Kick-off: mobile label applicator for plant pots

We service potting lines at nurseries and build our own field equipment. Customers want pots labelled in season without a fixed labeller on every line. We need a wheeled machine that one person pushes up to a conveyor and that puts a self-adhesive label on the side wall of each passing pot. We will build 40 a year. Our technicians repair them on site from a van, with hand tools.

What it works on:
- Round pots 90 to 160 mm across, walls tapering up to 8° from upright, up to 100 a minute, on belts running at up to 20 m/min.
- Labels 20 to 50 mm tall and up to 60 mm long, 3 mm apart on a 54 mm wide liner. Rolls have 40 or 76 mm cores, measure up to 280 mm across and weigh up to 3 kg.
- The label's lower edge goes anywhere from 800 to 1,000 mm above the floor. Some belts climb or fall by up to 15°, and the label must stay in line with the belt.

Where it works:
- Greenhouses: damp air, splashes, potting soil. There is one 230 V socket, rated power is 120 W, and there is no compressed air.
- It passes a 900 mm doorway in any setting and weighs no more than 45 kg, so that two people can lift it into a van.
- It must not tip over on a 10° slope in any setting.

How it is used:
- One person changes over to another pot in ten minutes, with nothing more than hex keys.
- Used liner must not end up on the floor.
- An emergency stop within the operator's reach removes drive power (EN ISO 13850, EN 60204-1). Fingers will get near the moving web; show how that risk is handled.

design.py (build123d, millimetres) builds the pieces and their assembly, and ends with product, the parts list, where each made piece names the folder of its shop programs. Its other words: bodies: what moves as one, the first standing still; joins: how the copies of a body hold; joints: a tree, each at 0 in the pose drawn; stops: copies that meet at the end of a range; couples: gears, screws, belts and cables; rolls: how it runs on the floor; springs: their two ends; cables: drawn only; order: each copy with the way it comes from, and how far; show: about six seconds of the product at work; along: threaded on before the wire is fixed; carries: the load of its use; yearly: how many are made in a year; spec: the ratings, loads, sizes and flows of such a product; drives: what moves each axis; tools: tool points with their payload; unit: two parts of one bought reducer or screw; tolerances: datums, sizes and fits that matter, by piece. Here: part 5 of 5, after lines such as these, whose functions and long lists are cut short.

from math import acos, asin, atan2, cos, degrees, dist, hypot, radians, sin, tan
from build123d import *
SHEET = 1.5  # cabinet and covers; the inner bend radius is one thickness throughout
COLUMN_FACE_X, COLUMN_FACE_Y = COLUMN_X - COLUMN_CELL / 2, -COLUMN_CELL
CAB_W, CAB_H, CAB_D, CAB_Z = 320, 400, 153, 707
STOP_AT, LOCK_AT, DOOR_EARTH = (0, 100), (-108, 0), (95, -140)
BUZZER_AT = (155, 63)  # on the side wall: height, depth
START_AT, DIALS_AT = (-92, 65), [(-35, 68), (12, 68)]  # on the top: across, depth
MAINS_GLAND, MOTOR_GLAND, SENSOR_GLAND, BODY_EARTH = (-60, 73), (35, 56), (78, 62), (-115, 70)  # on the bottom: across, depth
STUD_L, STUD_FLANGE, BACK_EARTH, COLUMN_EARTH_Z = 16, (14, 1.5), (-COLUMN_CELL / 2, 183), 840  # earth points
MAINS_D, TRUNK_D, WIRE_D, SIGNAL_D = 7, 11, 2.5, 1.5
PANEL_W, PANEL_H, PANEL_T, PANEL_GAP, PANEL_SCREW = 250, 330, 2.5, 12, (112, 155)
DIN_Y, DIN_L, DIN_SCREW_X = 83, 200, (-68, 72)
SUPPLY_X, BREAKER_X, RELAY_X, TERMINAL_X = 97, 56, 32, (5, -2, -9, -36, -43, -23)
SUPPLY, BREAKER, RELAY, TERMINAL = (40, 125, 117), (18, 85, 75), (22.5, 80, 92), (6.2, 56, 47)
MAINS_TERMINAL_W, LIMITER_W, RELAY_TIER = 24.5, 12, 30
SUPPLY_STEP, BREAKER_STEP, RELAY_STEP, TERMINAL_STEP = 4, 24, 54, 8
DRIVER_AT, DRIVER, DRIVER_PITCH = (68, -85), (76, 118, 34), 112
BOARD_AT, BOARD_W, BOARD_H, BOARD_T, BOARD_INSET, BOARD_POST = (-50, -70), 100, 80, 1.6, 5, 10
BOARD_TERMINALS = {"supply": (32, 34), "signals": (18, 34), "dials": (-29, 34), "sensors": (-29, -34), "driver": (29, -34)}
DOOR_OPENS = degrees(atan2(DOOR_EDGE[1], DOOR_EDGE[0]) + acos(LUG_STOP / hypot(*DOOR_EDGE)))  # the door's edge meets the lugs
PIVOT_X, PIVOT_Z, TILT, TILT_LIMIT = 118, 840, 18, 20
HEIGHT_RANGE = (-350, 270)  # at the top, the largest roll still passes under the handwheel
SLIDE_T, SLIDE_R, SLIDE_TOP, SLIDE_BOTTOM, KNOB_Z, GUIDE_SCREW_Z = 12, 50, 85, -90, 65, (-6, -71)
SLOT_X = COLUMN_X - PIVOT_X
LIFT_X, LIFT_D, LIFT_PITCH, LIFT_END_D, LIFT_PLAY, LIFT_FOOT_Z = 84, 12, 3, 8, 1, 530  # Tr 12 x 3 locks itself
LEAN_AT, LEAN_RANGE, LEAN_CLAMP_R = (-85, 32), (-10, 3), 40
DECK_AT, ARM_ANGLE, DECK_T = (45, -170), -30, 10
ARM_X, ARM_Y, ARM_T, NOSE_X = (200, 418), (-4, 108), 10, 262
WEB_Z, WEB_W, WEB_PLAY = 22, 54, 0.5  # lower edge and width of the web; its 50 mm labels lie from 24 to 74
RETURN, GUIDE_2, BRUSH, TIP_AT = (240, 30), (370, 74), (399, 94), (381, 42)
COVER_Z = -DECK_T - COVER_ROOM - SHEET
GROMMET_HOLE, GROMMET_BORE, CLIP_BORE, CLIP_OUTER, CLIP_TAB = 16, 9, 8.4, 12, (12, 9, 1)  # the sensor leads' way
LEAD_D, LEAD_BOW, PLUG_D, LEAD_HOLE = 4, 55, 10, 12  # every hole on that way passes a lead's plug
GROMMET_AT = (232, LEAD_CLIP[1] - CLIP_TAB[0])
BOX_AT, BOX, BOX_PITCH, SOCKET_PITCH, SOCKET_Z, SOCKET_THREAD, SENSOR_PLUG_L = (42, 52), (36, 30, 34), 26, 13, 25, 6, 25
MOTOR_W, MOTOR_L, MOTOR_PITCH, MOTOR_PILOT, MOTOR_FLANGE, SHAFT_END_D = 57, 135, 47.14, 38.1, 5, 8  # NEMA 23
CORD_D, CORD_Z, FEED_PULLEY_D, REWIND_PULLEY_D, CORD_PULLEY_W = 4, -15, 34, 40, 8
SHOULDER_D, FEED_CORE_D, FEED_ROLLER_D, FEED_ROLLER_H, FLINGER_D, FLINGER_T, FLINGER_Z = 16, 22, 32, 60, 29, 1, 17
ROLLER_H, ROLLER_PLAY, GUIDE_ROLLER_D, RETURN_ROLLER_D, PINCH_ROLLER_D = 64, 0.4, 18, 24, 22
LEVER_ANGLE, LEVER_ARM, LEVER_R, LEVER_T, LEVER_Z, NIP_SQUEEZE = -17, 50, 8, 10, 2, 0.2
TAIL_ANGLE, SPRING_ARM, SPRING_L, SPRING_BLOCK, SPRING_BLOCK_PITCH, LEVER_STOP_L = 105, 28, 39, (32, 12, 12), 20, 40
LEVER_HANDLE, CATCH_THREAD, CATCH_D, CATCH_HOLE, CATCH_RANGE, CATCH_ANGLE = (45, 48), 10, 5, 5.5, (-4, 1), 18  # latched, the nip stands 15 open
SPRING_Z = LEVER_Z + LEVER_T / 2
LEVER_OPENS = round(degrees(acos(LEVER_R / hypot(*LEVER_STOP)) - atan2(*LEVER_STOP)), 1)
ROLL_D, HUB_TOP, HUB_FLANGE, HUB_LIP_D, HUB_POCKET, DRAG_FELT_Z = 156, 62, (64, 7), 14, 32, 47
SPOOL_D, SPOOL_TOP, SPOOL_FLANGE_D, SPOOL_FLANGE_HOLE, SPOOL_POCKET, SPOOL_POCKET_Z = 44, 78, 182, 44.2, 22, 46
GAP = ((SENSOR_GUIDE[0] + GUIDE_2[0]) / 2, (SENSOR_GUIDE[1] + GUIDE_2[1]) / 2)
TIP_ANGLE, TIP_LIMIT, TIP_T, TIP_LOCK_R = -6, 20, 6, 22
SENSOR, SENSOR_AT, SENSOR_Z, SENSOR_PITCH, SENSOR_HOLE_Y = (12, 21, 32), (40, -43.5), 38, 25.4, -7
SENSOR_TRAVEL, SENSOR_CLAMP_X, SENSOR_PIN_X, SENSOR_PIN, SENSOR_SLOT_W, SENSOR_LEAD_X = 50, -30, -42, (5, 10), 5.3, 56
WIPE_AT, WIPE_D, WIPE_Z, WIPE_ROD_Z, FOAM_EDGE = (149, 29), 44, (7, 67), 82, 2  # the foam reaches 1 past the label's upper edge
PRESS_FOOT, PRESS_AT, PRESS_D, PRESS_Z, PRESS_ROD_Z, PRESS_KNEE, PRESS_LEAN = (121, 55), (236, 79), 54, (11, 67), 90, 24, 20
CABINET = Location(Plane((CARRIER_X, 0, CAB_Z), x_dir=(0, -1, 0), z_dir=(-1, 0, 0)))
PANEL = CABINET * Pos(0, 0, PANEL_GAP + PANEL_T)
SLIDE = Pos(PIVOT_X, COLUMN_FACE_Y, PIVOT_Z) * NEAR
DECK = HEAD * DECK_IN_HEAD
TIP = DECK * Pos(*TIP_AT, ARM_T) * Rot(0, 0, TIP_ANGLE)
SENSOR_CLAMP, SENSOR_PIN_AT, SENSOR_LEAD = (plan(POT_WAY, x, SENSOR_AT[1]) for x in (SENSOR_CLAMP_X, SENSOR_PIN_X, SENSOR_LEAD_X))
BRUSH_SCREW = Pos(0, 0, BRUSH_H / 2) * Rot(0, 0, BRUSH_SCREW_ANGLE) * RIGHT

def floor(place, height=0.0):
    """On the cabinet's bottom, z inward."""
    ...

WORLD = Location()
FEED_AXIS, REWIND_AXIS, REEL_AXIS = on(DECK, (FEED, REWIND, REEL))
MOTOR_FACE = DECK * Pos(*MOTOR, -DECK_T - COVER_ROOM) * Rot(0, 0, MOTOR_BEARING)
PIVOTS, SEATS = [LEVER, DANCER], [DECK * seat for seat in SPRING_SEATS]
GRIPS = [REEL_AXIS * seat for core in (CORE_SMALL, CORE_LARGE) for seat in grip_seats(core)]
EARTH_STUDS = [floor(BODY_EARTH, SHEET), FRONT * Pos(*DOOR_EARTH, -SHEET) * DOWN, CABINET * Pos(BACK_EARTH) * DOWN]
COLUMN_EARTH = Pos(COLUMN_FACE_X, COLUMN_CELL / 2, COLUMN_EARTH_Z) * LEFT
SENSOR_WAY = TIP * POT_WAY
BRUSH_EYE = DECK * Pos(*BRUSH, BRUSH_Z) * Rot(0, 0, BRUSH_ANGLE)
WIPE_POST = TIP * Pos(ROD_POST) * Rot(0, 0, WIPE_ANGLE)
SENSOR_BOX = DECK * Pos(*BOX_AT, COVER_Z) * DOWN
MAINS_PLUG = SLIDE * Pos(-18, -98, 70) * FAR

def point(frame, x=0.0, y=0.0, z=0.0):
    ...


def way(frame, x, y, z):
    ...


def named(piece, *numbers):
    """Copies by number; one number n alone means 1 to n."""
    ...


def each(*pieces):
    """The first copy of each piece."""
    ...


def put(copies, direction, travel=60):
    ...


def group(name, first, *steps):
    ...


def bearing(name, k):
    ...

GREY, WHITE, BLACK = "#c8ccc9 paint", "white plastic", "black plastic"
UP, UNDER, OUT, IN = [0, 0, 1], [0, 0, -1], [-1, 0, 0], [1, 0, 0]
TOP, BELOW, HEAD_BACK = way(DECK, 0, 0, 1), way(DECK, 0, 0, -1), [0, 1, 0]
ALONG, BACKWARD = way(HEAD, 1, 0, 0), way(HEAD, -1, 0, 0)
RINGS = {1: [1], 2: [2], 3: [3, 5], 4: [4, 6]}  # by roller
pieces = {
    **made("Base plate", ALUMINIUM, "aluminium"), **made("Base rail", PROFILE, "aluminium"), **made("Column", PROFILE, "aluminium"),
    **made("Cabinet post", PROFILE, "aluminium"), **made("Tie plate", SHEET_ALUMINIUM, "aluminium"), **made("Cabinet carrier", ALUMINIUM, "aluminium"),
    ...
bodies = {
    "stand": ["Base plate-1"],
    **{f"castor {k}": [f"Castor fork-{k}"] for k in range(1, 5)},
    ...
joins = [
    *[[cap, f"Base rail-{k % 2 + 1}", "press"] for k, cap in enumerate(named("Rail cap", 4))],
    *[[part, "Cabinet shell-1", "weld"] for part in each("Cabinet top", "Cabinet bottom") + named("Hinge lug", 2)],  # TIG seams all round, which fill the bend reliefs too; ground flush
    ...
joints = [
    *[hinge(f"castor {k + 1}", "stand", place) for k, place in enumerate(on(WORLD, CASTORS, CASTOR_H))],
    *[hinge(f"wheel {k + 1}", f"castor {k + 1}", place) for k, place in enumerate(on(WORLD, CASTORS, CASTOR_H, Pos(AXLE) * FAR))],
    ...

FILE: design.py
stops = [
    {"joint": "door", "at": round(DOOR_OPENS, 1), "between": ["Door-1", "Hinge lug-1"]},
    {"joint": "height", "at": HEIGHT_RANGE[0], "between": ["Guide bar-1", "Height stop-1"]},
    {"joint": "height", "at": HEIGHT_RANGE[1], "between": ["Clamp slot nut-1", "Height stop-2"]},
    *[{"joint": "tilt", "at": k * TILT_LIMIT - TILT, "between": ["Tilt plate-1", "Tilt clamp lever-1"]} for k in (-1, 1)],
    *[{"joint": "tip", "at": k * TIP_LIMIT, "between": ["Tip plate-1", "Tip lock screw-1"]} for k in (-1, 1)],
    *[{"joint": "lean", "at": end, "between": ["Lean bracket-1", "Lean screw-1"]} for end in LEAN_RANGE],
    {"joint": "sensor", "at": -SENSOR_TRAVEL, "between": ["Sensor bracket-1", "Sensor thumb screw-1"]},
    {"joint": "sensor", "at": 0, "between": ["Sensor bracket-1", "Sensor pin-1"]},
    *[{"joint": "catch", "at": end, "between": ["Catch pin-1", "Catch body-1"]} for end in CATCH_RANGE],
    {"joint": "dancer", "at": 0, "between": ["Brake pad-1", "Reel hub-1"]},
    {"joint": "dancer", "at": -LEVER_OPENS, "between": ["Dancer arm-1", "Lever stop screw-2"]},
    {"joint": "pinch lever", "at": 0, "between": ["Pinch roller-1", "Feed roller sleeve-1"]},
    {"joint": "pinch lever", "at": LEVER_OPENS, "between": ["Pinch lever-1", "Lever stop screw-1"]},
]


def roller_steps(k, roller):
    """Bushes and rings go on a roller, the roller on its pin, and a washer and screw above it."""
    rings = [put(f"Guide ring-{n}", end, 20) for n, end in zip(RINGS.get(k, []), (BELOW, TOP))]
    return [group(f"roller {k}", roller, put(f"Roller bush-{2 * k - 1}", BELOW, 20), put(f"Roller bush-{2 * k}", TOP, 20), *rings),
            put(f"@roller {k}", TOP, 120), put(f"Roller washer-{k}", TOP), put(f"Roller screw-{k}", TOP)]


def housing_steps(k, shaft):
    """Bearings and spacer are pressed on a shaft by their inner rings, and slide with it into the housing."""
    return [put(f"Bearing housing-{k}", TOP), put(named("Housing screw", 3 * k - 2, 3 * k - 1, 3 * k), TOP),
            group(f"shaft {k}", shaft, put(bearing("Shaft bearing", 2 * k), BELOW), put(f"Shaft spacer-{k}", BELOW), put(bearing("Shaft bearing", 2 * k - 1), BELOW)), put(f"@shaft {k}", TOP)]

def lever_steps(k, lever, spring, *fittings):
    """A lever drops into its pivot and is held from below; then its spring comes in on the block."""
    along = way(SEATS[k - 1], 0, 1, 0)
    return [group(f"lever {k}", lever, put(f"Pivot pin-{k}", TOP), *[put(fitting, TOP) for fitting in fittings]),
            put(f"@lever {k}", TOP, 100), put(f"Pivot washer-{k}", BELOW), put(f"Pivot screw-{k}", BELOW),
            group(f"spring block {k}", f"Spring block-{k}", put(f"Lever stop screw-{k}", along), put(spring, way(SEATS[k - 1], 0, -1, 0))),
            put(f"@spring block {k}", along), put(named("Spring block screw", 2 * k - 1, 2 * k), TOP)]


def grip_steps(*numbers):
    return [put(f"Grip plunger-{k}", way(GRIPS[k - 1], 0, 0, 1), 20) for k in numbers]


order = [
    {"put": ["Base plate-1"]},
    put(named("Base rail", 2), UNDER), put(named("Base slot nut", 1, 2), OUT, 180), put(named("Base slot nut", 3, 4), IN, 280), put(named("Base screw", 4), UP),
    put(named("Castor slot nut", 1, 3), OUT), put(named("Castor slot nut", 2, 4), IN), put(named("Rail cap", 1, 2), OUT), put(named("Rail cap", 3, 4), IN),
    *[put([f"Castor head-{k}", f"Castor fork-{k}", f"Castor wheel-{k}"], UNDER) for k in range(1, 5)],
    put("Column-1", UP), put(named("Column screw", 2), UNDER), put(named("Cabinet post", 2), UP), put(named("Post screw", 4), UNDER),
    put(named("Carrier slot nut", 1, 2), UP, 400), put(named("Carrier slot nut", 3, 4), UP, 100), put("Earth slot nut-1", UP, 480), put(named("Tie slot nut", 2), UP, 450),
    put("Contact washer-1", OUT), put("Earth screw-1", OUT),
    put("Tie plate-1", OUT, 200), put(named("Tie post screw", 4), UP), put(named("Tie column screw", 2), OUT),
    put(named("Cabinet carrier", 2), OUT), put(named("Carrier screw", 4), OUT),

    group("cabinet top", "Cabinet top-1", put("Handle doubler-1", UNDER)),
    group("cabinet bottom", "Cabinet bottom-1", put("Earth stud-1", UP)),
    group("cabinet", "Cabinet shell-1", put(named("Panel stand-off", 4), IN), put("Earth stud-3", IN), put("@cabinet top", UP), put("@cabinet bottom", UNDER), put(named("Hinge lug", 2), OUT),
          put("Earth washer-3", IN), put("Earth nut-3", IN)),
    put("@cabinet", OUT), put(named("Cabinet washer", 4), OUT, 200), put(named("Cabinet screw", 4), OUT, 200),
    put("Earth washer-1", UP, 30), put("Earth nut-1", UP, 30), put(["Mains gland-1", *named("Trunk gland", 2)], UNDER), put(["Mains gland nut-1", *named("Trunk gland nut", 2)], UP, 30),
    put("Buzzer-1", [0, -1, 0]), put("Buzzer nut-1", [0, 1, 0]),
    *[{"put": [f"Potentiometer-{k}", f"Potentiometer shaft-{k}"], "path": [[0, 0, -60], [-150, 0, 0]]} for k in (1, 2)],
    put(named("Dial scale", 2), UP), put(named("Dial nut", 2), UP), put(named("Dial knob", 2), UP), put(named("Knob set screw", 2), way(CABINET, 1, 0, 0), 12),
    group("panel", "Mounting plate-1", put(named("Board stand-off", 4) + named("Panel clinch nut", 4), IN), put("DIN rail-1", OUT), put(named("DIN rail screw", 2), OUT),
          put(each("Power supply", "Circuit breaker", "Stop relay", "Inrush limiter", "Mains terminal") + named("Terminal", 2), OUT), put("Stepper driver-1", OUT), put(named("Driver screw", 2), OUT),
          put("Controller board-1", OUT), put(named("Board screw", 4), OUT)),
    put("@panel", OUT, 200), put(named("Panel screw", 4), OUT, 200),
    put("Start button-1", UP), {"put": ["Start contact block-1"], "path": [[0, 0, -35], [-150, 0, 0]]},
    put("Handle-1", UP), put(named("Handle screw", 2), UP, 80),
    group("door", "Door-1", put("Earth stud-2", IN), put("Earth washer-2", IN), put("Earth nut-2", IN), put("Door gasket-1", IN), put("Type plate-1", OUT), put(named("Type plate rivet", 4), OUT),
          put("Stop legend-1", OUT), put("Emergency stop button-1", OUT), put("Stop contact block-1", IN),
          put(["Lock body-1", "Lock wing-1"], OUT), put("Lock nut-1", IN), put("Lock cam-1", IN), put("Lock cam screw-1", IN)),
    {"put": ["@door"], "path": [[0, -12, 0], [-100, 0, 0]]},
    put("Hinge bush-1", UP), put("Hinge screw-1", UP), put("Hinge bush-2", UNDER), put("Hinge screw-2", UNDER),

    put("Height stop-1", UP, 930), put("Height stop screw-1", [0, -1, 0]),
    group("slide", "Slide plate-1", put("Tilt pin-1", [0, -1, 0]), put("Guide bar-1", HEAD_BACK), put(named("Guide screw", 2), [0, -1, 0]),
          put("Knob washer-1", [0, -1, 0]), put("Height knob-1", [0, -1, 0]), put("Clamp slot nut-1", HEAD_BACK)),
    put("@slide", UP, 580), put("Height stop-2", UP, 140), put("Height stop screw-2", [0, -1, 0]),
    put("Tilt plate-1", HEAD_BACK, 100), *[put(copy, HEAD_BACK) for copy in ("Tilt washer-1", *named("Disc spring", 2), "Tilt nut-1", "Lever washer-1", "Tilt clamp lever-1")],
    group("lean joint", "Tilt block-1", put("Tilt pin-2", ALONG, 80), put(named("Tilt dowel", 2), HEAD_BACK),
          group("lean bracket", "Lean bracket-1", put(named("Head plate dowel", 2), TOP)), put("@lean bracket", BACKWARD),
          *[put(copy, BACKWARD) for copy in ("Tilt washer-2", "Disc spring-3", "Tilt nut-2", "Lean washer-1", "Lean screw-1")]),
    put("@lean joint", [0, -1, 0]), put(named("Tilt screw", 2), HEAD_BACK),
    put(named("Foot slot nut", 2), UP, 810), group("foot", "Foot bracket-1", put("Lift bush-3", UP)), put("@foot", IN), put(named("Foot screw", 2), IN),
    {"group": "lift", "steps": [{"put": ["Lead screw-1", "Lift nut-1"]}, put("Lift block-1", UP, 450)]}, put("@lift", UP, 820), put(named("Lift block screw", 2), [0, -1, 0]),
    group("top", "Top plate-1", put("Lift bush-1", UNDER), put("Lift bush-2", UP)), put("@top", UP), put(named("Top plate screw", 2), UP), put("Handwheel-1", UP), put("Handwheel pin-1", IN),

    group("head", "Head plate-1", put(named("Lever pivot", 2) + named("Arm dowel", 2), TOP), *housing_steps(1, "Feed shaft-1"), *housing_steps(2, "Rewind shaft-1"),
          put("Flinger-1", TOP, 80), put("Feed pin-1", way(DECK, 1, 0, 0), 20),
          group("feed roller", "Feed roller core-1", put("Feed roller sleeve-1", TOP, 80)), put("@feed roller", TOP, 80), put("Feed roller washer-1", TOP), put("Feed roller screw-1", TOP),
          put(["Feed pulley-1", "Rewind pulley-1"], BELOW), put(named("Round pulley set screw", 2), way(DECK, 1, 0, 0), 20),
          {"put": ["Round belt-1"], "in_place": "wound"},  # an endless belt, stretched over the rims
          put("Toothed pulley-1", BELOW), put("Toothed pulley set screw-1", way(DECK, 1, 0, 0), 20),
          {"group": "motor", "steps": [{"put": ["Stepper motor-1", "Stepper rotor-1"]}, put("Toothed pulley-2", TOP), put("Toothed pulley set screw-2", way(MOTOR_FACE, 1, 0, 0), 20),
                                       put(named("Motor stand-off", 4), TOP), put(named("Motor screw", 4), BELOW, 170)]},
          put("@motor", BELOW), {"put": ["Toothed belt-1"], "in_place": "wound"},  # hung on the motor's pulley as it goes in, then on the feed shaft's
          put(named("Tension washer", 4), TOP), put(named("Tension screw", 4), TOP),
          *lever_steps(2, "Dancer arm-1", "Dancer spring-1", "Roller pin-3", "Brake pad-1"), *roller_steps(4, "Guide roller-4"),
          *lever_steps(1, "Pinch lever-1", "Pinch spring-1", "Roller pin-5", each("Catch body", "Catch pin")), *roller_steps(6, "Pinch roller-1"),
          put("Long roller pin-1", TOP), *roller_steps(1, "Guide roller-1"),
          group("belt cover", "Belt cover-1", put(named("Sensor box nut", 2), TOP), put("Sensor box-1", BELOW), put(named("Sensor box screw", 2), BELOW)),
          put(named("Long spacer", 4), BELOW), put("@belt cover", BELOW, 220), put("Lead clip-1", BELOW), put(named("Cover screw", 4), BELOW)),
    put("@head", TOP, 220), put(named("Head plate screw", 4), TOP),

    put("Friction felt-2", TOP, 80),
    group("spool", "Rewind hub-1", put("Rewind flange-1", TOP, 80), put(named("Disc screw", 4, 5, 6), TOP, 80)),
    put("@spool", TOP, 100), put("Clutch washer-1", TOP), put("Friction spring-1", TOP), put("Clutch washer-2", TOP), put("Clutch nut-1", TOP), put("Liner clip-1", TOP, 80),
    group("spindle", "Spindle base-1", put("Reel spindle-1", TOP), put("Spindle nut-1", BELOW, 30)), put("@spindle", TOP), put("Spindle sleeve-1", TOP, 180),
    group("reel", "Reel hub-1", put(bearing("Reel bearing", 2), BELOW), put("Housing spacer-1", BELOW), put(bearing("Reel bearing", 1), BELOW),
          put("Reel disc-1", TOP), put(named("Disc screw", 3), TOP), *grip_steps(1, 2, 3),
          group("adapter", "Core adapter-1", *grip_steps(4, 5, 6)), put("@adapter", TOP), put("Adapter set screw-1", way(DECK, 1, 0, 0), 30)),
    put("@reel", TOP, 180), put("Friction felt-1", TOP, 140), put("Drag washer-1", TOP, 140), put("Drag spring-1", TOP, 140), put("Drag collar-1", TOP, 140),
    put("Collar set screw-1", way(DECK, 1, 0, 0), 20), put("Spindle cap-1", TOP),

    group("arm", "Arm-1", put([*named("Roller pin", 1, 2, 4), "Tip post-1", "Brush post-1", "Gap sensor-1"], TOP), put(named("Gap sensor screw", 2), BELOW)),
    put("@arm", TOP), put(named("Arm screw", 4), TOP),
    group("skirt", "Arm skirt-1", put("Grommet-1", BELOW, 20)),
    put(named("Short spacer", 2) + named("Long spacer", 5, 6, 7), BELOW), put("@skirt", BELOW), put(named("Skirt screw", 5), BELOW),
    group("tip", "Tip plate-1", put(each("Sensor pin", "Rod post pin"), TOP), put(each("Peel plate", "Rod post"), TOP), put(named("Tip screw", 2), TOP), put("Rod post screw-1", BELOW),
          group("sensor", "Sensor bracket-1", put("Product sensor-1", TOP), put(named("Product sensor screw", 2), way(SENSOR_WAY, -1, 0, 0), 20)),
          put("@sensor", TOP), put("Sensor thumb screw-1", TOP), put("Snap bush-1", TOP),
          group("wipe roller", "Wipe rod-1", put("Push-on washer-1", BELOW, 80), put("Wipe roller-1", BELOW, 80), put("Push-on washer-2", BELOW)),
          put("@wipe roller", way(WIPE_POST, 1, 0, 0)), put("Rod thumb screw-1", way(WIPE_POST, 0, -1, 0), 20),
          group("press roller", "Press rod-1", put("Press rod nut-1", BELOW), put("Push-on washer-3", BELOW, 80), put("Press roller-1", BELOW, 80), put("Push-on washer-4", BELOW)),
          put("@press roller", TOP, 110), put("Press rod nut-2", BELOW)),
    put("@tip", TOP, 110), put("Tip sleeve-1", TOP, 100), put("Tip washer-1", TOP), put("Tip wing nut-1", TOP), put("Tip lock washer-1", TOP), put("Tip lock screw-1", TOP),
    *roller_steps(2, "Guide roller-2"), *roller_steps(3, "Guide roller-3"), *roller_steps(5, "Return roller-1"),
    put("Drag brush-1", TOP), put("Thumb screw-1", way(BRUSH_EYE * BRUSH_SCREW, 0, 0, 1), 20),
    put(named("Sensor plug", 2), way(DECK, 1, 0, 0), 20), put("Label roll-1", TOP, 170), put("Mains plug-1", [0, -1, 0], 300),
]


def unit(vector):
    return [round(v, 4) for v in vector.normalized()]


def spots(body, frame, *places):
    """Places along a cable's way, given in a frame."""
    return [(body, (frame * Pos(place)).position) for place in places]


def hanging(d, finish, path):
    """A cable that hangs in a smooth curve through its places."""
    ways = [(b[1] - a[1]).normalized() for a, b in zip(path, path[1:])]
    headings = [a + b for a, b in zip(ways[:1] + ways, ways + ways[-1:])]
    return {"d": d, "finish": finish, "through": [[body, [round(v, 2) for v in at], unit(heading)] for (body, at), heading in zip(path, headings)]}


def laid(d, finish, path):
    """A wire laid straight from corner to corner, with bends of four diameters' radius."""
    ways = [(b[1] - a[1]).normalized() for a, b in zip(path, path[1:])]
    marks = [(*path[0], ways[0])]
    for (body, at), before, after in zip(path[1:], ways, ways[1:]):
        back = max(4 * d * tan(radians(before.get_angle(after) / 2)), d)
        marks += [(body, at - before * back, before), (body, at + after * back, after)]
    return {"d": d, "finish": finish, "through": [[body, [round(v, 2) for v in at], unit(heading)] for body, at, heading in (*marks, (*path[-1], ways[-1]))]}


def wire(finish, *places, d=WIRE_D):
    """In the cabinet, by places above the mounting plate."""
    return laid(d, finish, spots("stand", PANEL, *places))


def clamp(x, size, step, side, reach):
    """A wire's way out of a rail unit's upper (1) or lower (-1) terminal, and the corner where it turns."""
    y, z = DIN_Y + side * size[1] / 2, size[2] - step - 9
    return [(x, y, z), (x, y + side * reach, z)]


def terminal(k, side, reach):
    return clamp(TERMINAL_X[k], TERMINAL, TERMINAL_STEP, side, reach)


def supply(pole, side, reach):
    return clamp(SUPPLY_X + (pole - 1.5) * SUPPLY[0] / 4.5, SUPPLY, SUPPLY_STEP, side, reach)


def breaker(pole, side, reach):
    return clamp(BREAKER_X + (pole - 0.5) * BREAKER[0] / 2.5, BREAKER, BREAKER_STEP, side, reach)


def relay(pole, side, reach, tier=0):
    size = (RELAY[0], RELAY[1] - 28 * tier, RELAY[2])
    return clamp(RELAY_X + (pole - 1.5) * RELAY[0] / 4.5, size, RELAY_STEP - RELAY_TIER * tier, side, reach)


def board(name, reach, aside=0):
    x, y = BOARD_TERMINALS[name]
    x, y, z, side = BOARD_AT[0] + x + aside, BOARD_AT[1] + y, BOARD_POST - PANEL_T + BOARD_T + 3, 1 if y > 0 else -1
    return [(x, y, z), (x, y + side * reach, z)]


def driver(y, reach, z=20):
    x, y = DRIVER_AT[0] - DRIVER[0] / 2 - 8, DRIVER_AT[1] + y
    return [(x, y, z), (x - reach, y, z)]


def inside(place, y):
    """Above a hole in the cabinet's bottom, or under one in its top."""
    return place[0], y, place[1] - PANEL_GAP - PANEL_T


def start_button(side, y):
    """The way up into one of the start button's two terminals."""
    return [inside((START_AT[0], START_AT[1] + 12 * side), height) for height in (y, START_BLOCK_Y)]


def through_gland(place):
    """From a gland's inner end out into the open."""
    return spots("stand", floor(place), (0, 0, 10), (0, 0, -10), (0, 0, -30))


BROWN, BLUE, EARTH, RED, DARK_BLUE, CORD, RUBBER = "brown plastic", "blue plastic", "#7fb53a plastic", "red plastic", "#1d2f6b plastic", "#c9cbc8 plastic", "black rubber"
LIVE, NEUTRAL, GROUND, PLUS, MINUS, LIMITER = range(6)
GLAND_END, STUD_END, STOP_BLOCK_Z = 10 - CAB_H / 2, SHEET + STUD_L - CAB_H / 2, CAB_D - SHEET - 40
START_BLOCK_Y, POT_LUG_Y, LEAD_Z = CAB_H / 2 - SHEET - 40, CAB_H / 2 - SHEET - 23, -DECK_T - 3
MAINS_LOOP = [(-228, 56, 425), (-256, 25, 388), (-288, -30, 358), (-296, -110, 333), (-254, -180, 311), (-189, -200, 296), (-100, -195, 293), (-4, -170, 328), (72, -140, 416), (82, -120, 491)]
MAINS_COILS = [(90, 124, 96), (84, 116, 78), (80, 104, 87), (64, 90, 110)]  # half width, half height, and how far in front of the column's middle
TRUNK_LOOP = [(-202, -44, 394), (-177, -55, 317), (-122, -70, 254), (-36, -88, 222), (48, -98, 236), (130, -100, 300), (180, -96, 397)]


def mains_coil():
    """The spare length of the mains lead, hung on the height knob."""
    places = []
    for k, (w, h, out) in enumerate(MAINS_COILS):
        top, near = KNOB_Z + 14.5 + MAINS_D * (k // 2), SLIDE_T + 5.5 + MAINS_D * (k % 2)
        for angle in range(-135, 181, 45):
            drop = (1 - cos(radians(angle))) / 2
            places.append((SLOT_X + 22 * drop + w * sin(radians(angle)), top - 2 * h * drop, near + (out + COLUMN_FACE_Y - near) * drop**0.7))
    return places[1:-3]


def sensor_lead(start, k):
    """Down through the skirt's grommet, along the outside of the belt cover through the clip, to its plug."""
    y, under = GROMMET_AT[1] - k * LEAD_D / 2, COVER_Z - CLIP_OUTER / 2
    end = (BOX_AT[1] - k * SOCKET_PITCH / 2, COVER_Z - SOCKET_Z)
    way_on = [(GROMMET_AT[0] + 40, y, LEAD_Z), (GROMMET_AT[0], y, LEAD_Z), (GROMMET_AT[0], y, under), (125, y, under), (100, *end), (BOX_AT[0] + BOX[0] / 2 + SENSOR_PLUG_L, *end)]
    return laid(LEAD_D, CORD, start + spots("head", DECK, *way_on))


def door_wire(finish, start, y, end):
    """To the door in a loop on the hinge side, which lets it open."""
    return hanging(WIRE_D, finish, spots("stand", PANEL, *start) + spots("door", CABINET, (100, y - 45, 112), (112, y - 15, 128), *end))


# Rails: 230 V AC, 0.6 A, from the mains lead through terminals and a two-pole 6 A breaker, which bears the inrush, to the supply.
#   24 V DC, 5 A, from the supply to the plus and minus terminals; 5 V, 0.5 A, from the board's own converter.
# Earth: from the terminal to the supply and the cabinet, and by its foot to the rail and mounting plate; from the cabinet to the door, the column,
#   and by a core of the motor trunk to the motor's case and the head. The wires end in ring lugs under the nuts; drawn to the studs' tips
# Motor: 4 A a phase from the stepper driver, by the motor trunk; no brake and no encoder. Step, enable and alarm join the driver to the board;
#   the alarm's optocoupler returns by a link from its minus terminal to the driver's 0 V, which the board shares.
# Stop button: each of its two NC contacts feeds one channel of the safety relay, which the start button resets. One output, two force-guided
#   contacts in series, carries the driver's 24 V from the inrush limiter (9 A at most into the empty driver); the other tells the board.
# Gap sensor and product sensor: 24 V PNP, by their leads to the sensor box and the sensor trunk to two board inputs.
# Dials: 5 V to two analogue inputs. Buzzer: 24 V from an open-collector output. There is no fan.
cables = [
    hanging(MAINS_D, CORD, spots("stand", PANEL, *terminal(NEUTRAL, -1, 25), (-25, -30, 45), inside(MAINS_GLAND, -130)) + through_gland(MAINS_GLAND) + spots("stand", WORLD, *MAINS_LOOP)
            + spots("slide", WORLD, (40, -98, 600), (-12, -88, 680)) + spots("slide", SLIDE, *mains_coil()) + spots("slide", MAINS_PLUG, (0, 0, 85)) + spots("plug", MAINS_PLUG, (0, 0, 50))),
    *[wire(finish, (TERMINAL_X[NEUTRAL], 25, 30), *terminal(k, -1, 10)[::-1]) for finish, k in ((BROWN, LIVE), (EARTH, GROUND))],
    wire(BROWN, *terminal(LIVE, 1, 28), *breaker(0, 1, 13.5)[::-1]),
    wire(BLUE, *terminal(NEUTRAL, 1, 32), *breaker(1, 1, 17.5)[::-1]),
    wire(BROWN, *breaker(0, -1, 40), *supply(3, -1, 20)[::-1]),
    wire(BLUE, *breaker(1, -1, 35), *supply(2, -1, 15)[::-1]),
    wire(EARTH, *terminal(GROUND, 1, 14), (-9, 125, 68), (-9, -4, 68), *supply(1, -1, 24)[::-1]),
    wire(EARTH, *terminal(GROUND, -1, 14), (-22, 30, 55), inside(BODY_EARTH, 30), inside(BODY_EARTH, STUD_END)),
    hanging(WIRE_D, EARTH, spots("stand", PANEL, inside(BODY_EARTH, STUD_END), (-102, -164, 64), (-60, -166, 78), (0, -176, 80), (70, -172, 78))
            + spots("door", CABINET, (120, -130, 92), (112, -92, 106), (92, -110, 118), (*DOOR_EARTH, CAB_D - SHEET - STUD_L))),
    hanging(WIRE_D, EARTH, spots("stand", PANEL, inside(BODY_EARTH, STUD_END), (-100, -172, 42), (-40, -170, 30), (10, -174, 36), inside(MOTOR_GLAND, GLAND_END))),
    hanging(WIRE_D, EARTH, spots("stand", EARTH_STUDS[2], (0, 0, STUD_L), (0, 0, STUD_L + 30)) + spots("stand", COLUMN_EARTH, (0, 0, 40), (0, 0, 6))),
    wire(RED, *supply(3, 1, 22), *terminal(PLUS, 1, 56.5)[::-1]),
    wire(DARK_BLUE, *supply(0, 1, 16), *terminal(MINUS, 1, 50.5)[::-1]),
    *[door_wire(RED, [*relay(k, -1, 26, 1), (36 + 5 * k, 4 - 4 * k, 78)], -3 * k, [(85, 15 - 3 * k, 134), *end, (x, STOP_AT[1] + y, STOP_BLOCK_Z + 8)])
      for k, (end, x, y) in enumerate((([(24, 48, 122)], -7, -20), ([(34, 52, 122)], 7, -20), ([(56, 66, 136), (36, 102, 126)], 15, 6), ([(62, 72, 136), (38, 110, 126)], 15, 14)))],
    *[wire(RED, *relay(pole, 1, reach, 1), *start_button(side, DIN_Y + RELAY[1] / 2 - 14 + reach)) for pole, side, reach in ((0, -1, 25), (1, 1, 31))],
    *[wire(RED, *terminal(PLUS, 1, 12 + reach), *relay(pole, 1, reach)[::-1]) for pole, reach in ((0, 24), (1, 28))],  # the relay's supply, and its output to the board
    wire(DARK_BLUE, *relay(0, -1, 28), *terminal(MINUS, -1, 40)[::-1]),
    wire(RED, *supply(2, 1, 11), *terminal(LIMITER, 1, 45.5)[::-1]),
    wire(RED, *terminal(LIMITER, -1, 34), *relay(3, -1, 22)[::-1]),
    wire(RED, *relay(2, -1, 50), (10, -25, 40), (10, DRIVER_AT[1] - 10, 42), *driver(-10, 12)[::-1]),
    wire(DARK_BLUE, *terminal(MINUS, -1, 48), (6, -20, 40), (6, DRIVER_AT[1] - 15, 42), *driver(-15, 16)[::-1]),
    wire(RED, *terminal(PLUS, -1, 30), *board("supply", 22, 2.5)[::-1]),
    wire(DARK_BLUE, *terminal(MINUS, -1, 30), *board("supply", 22, -2.5)[::-1]),
    wire(RED, *relay(1, -1, 35), *board("signals", 34, 3.5)[::-1]),
    *[wire(finish, *board("signals", 30, -3.5 * k), (-58 - 2 * k, 30, 14), (-58 - 2 * k, 152 + 2 * k, 14), (60, 152 + 2 * k, 14),
           *[(x, BUZZER_AT[0] + 6 * k - 3, BUZZER_AT[1] - PANEL_GAP - PANEL_T) for x in (100, CAB_W / 2 - 28)], d=SIGNAL_D) for k, finish in enumerate((BLACK, RED))],
    *[wire(finish, *board("dials", 40 + 2 * k, aside), (-72 + 6 * k + 2 * lug, 105, 54), *[inside((x + 5 * lug, depth), y) for y in (150 - 6 * k, POT_LUG_Y)], d=SIGNAL_D)
      for k, (x, depth) in enumerate(DIALS_AT) for finish, lug, aside in ((BLACK, -1, -5.25), (WHITE, 0, 1.75 - 3.5 * k), (RED, 1, 5.25))],
    wire(CORD, *board("driver", 22), (-21, -126, 56), (-12, DRIVER_AT[1] + 23, 56), *driver(23, 34)[::-1], d=LEAD_D),
    wire(DARK_BLUE, *driver(10, 8, 17), *driver(-15, 8, 17)[::-1], d=SIGNAL_D),  # the alarm's return
    wire(RUBBER, inside(MOTOR_GLAND, GLAND_END), inside(MOTOR_GLAND, -172), (-3, -152, 24), *driver(-30, 25)[::-1], d=5),
    wire(CORD, inside(SENSOR_GLAND, GLAND_END), inside(SENSOR_GLAND, -160), (0, -160, 44), *board("sensors", 56)[::-1], d=5),
    hanging(TRUNK_D, RUBBER, through_gland(MOTOR_GLAND) + spots("stand", WORLD, *TRUNK_LOOP) + spots("head", WORLD, (199, -82, 500), (180, -44, 580)) + spots("head", MOTOR_FACE, (0, 0, -MOTOR_L - 55), (0, 0, -MOTOR_L - 18))),
    hanging(TRUNK_D, RUBBER, through_gland(SENSOR_GLAND) + spots("stand", WORLD, (-204, -80, 394), (-176, -84, 315), *[(x, y - 13, z) for x, y, z in TRUNK_LOOP[2:]])
            + spots("head", WORLD, (186, -128, 551), (182, -145, 658)) + spots("head", SENSOR_BOX, (0, 0, BOX[2] + 40), (0, 0, BOX[2] + 10))),
    sensor_lead(spots("head", DECK, (*GAP, ARM_T), (*GAP, LEAD_Z)), -1),
    sensor_lead(spots("sensor", SENSOR_WAY, (*SENSOR_AT, SENSOR_Z), (*SENSOR_AT, SENSOR_Z - 8)) + spots("tip", TIP, (*SENSOR_LEAD, TIP_T + 7), (*SENSOR_LEAD, -LEAD_BOW))
                + spots("head", DECK, (ARM_X[1] - 18, 48, ARM_T - LEAD_BOW), (TIP_AT[0] - 16, GROMMET_AT[1], LEAD_Z)), 1),  # its bow feeds the sensor's travel
]

LABEL_STEP = round(degrees(63 / (FEED_ROLLER_D / 2)))  # feed angle for a 60 mm label and its gap
WEB_FOLLOWERS = {"unwind": -ROLL_D, "first guide roller": GUIDE_ROLLER_D, "dancer roller": -GUIDE_ROLLER_D, "sensor guide roller": GUIDE_ROLLER_D, "second guide roller": -GUIDE_ROLLER_D,
                 "return roller": RETURN_ROLLER_D, "wipe roller": WIPE_D, "press roller": PRESS_D}


def labels(count):
    """The feed after so many labels, with the slip of the spool's clutch and all that the web and the pots turn."""
    turn = count * LABEL_STEP
    slip = FEED_PULLEY_D / REWIND_PULLEY_D - FEED_ROLLER_D / SPOOL_D
    return {"feed": -turn, "spool": round(turn * slip), **{name: round(turn * FEED_ROLLER_D / d) for name, d in WEB_FOLLOWERS.items()}}


def label_steps(count):
    """The feed draws a label from the dancer, which frees the reel; the reel follows, and the dancer comes home."""
    return [{"move": {**labels(count), "unwind": labels(count - 0.6)["unwind"], "dancer": -8}, "seconds": 0.25}, {"move": {**labels(count), "dancer": 0}, "seconds": 0.25}]


product = {
    "name": "Mobile label applicator for plant pots",
    "yearly": 40,
    "pieces": pieces,
    "bodies": bodies,
    "joins": joins,
    "joints": joints,
    "stops": stops,
    "couples": [
        {"follows": "rotor", "drive": "feed", "between": ["Toothed pulley-2", "Toothed pulley-1"], "belt": "Toothed belt-1"},
        {"follows": "rewind", "drive": "feed", "between": ["Rewind pulley-1", "Feed pulley-1"], "belt": "Round belt-1"},
        {"follows": "pinch roller", "drive": "feed", "between": ["Pinch roller-1", "Feed roller sleeve-1"], "friction": True},
        {"follows": "handwheel", "drive": "height", "ratio": -360 / LIFT_PITCH, "between": ["Lead screw-1", "Lift nut-1"], "unit": True},
    ],
    "springs": [{"copy": copy, "from": [body, point(seat, 0, LEVER_R, SPRING_Z)], "to": ["head", point(seat, 0, LEVER_R + SPRING_L, SPRING_Z)]}
                for copy, body, seat in zip(each("Pinch spring", "Dancer spring"), ("pinch lever", "dancer"), SEATS)],
    "rolls": {"along": [1, 0, 0], "wheels": [[f"wheel {k}", f"Castor wheel-{k}"] for k in range(1, 5)]},
    "drives": [{"joint": "feed", "by": ["Stepper motor-1", "Stepper rotor-1"], "rated": 1.2, "peak": 1.8, "speed": 1200}],  # 20 m of web a minute
    "tools": [{"on": "Reel disc-1", "at": point(REEL_AXIS, 0, 0, WEB_Z), "payload_kg": 3}],
    "carries": [{"on": ["Reel disc-1"], "newtons": 30}],  # a full roll
    "tolerances": {"together": [["Tilt plate", "Tilt block"], ["Lean bracket", "Head plate"], ["Head plate", "Arm"]]},  # each pair is screwed up, and its dowel holes reamed through both
    "cables": cables,
    "order": order,
    "show": [
        {"move": {"roll": 200}, "seconds": 0.8},
        {"move": {"height": -150, "tilt": -TILT, "lean": -7}, "seconds": 1.2},
        {"move": {"tip": 15, "sensor": -30, "pinch lever": CATCH_ANGLE}, "seconds": 0.5},
        *[{"move": move, "seconds": 0.2} for move in ({"catch": CATCH_RANGE[0]}, {"catch": 0}, {"pinch lever": 0})],
        *[step for count in range(1, 5) for step in label_steps(count)],
        {"move": {"height": 0, "tilt": 0, "lean": 0, "tip": 0, "sensor": 0, "roll": 0}, "seconds": 1.2},
    ],
    "spec": {"grams": 41000, "size": [None, None, 1300], "volts": 230, "watts": 120, "loads": [{"joint": "feed", "newton_metres": 1.2}]},
}
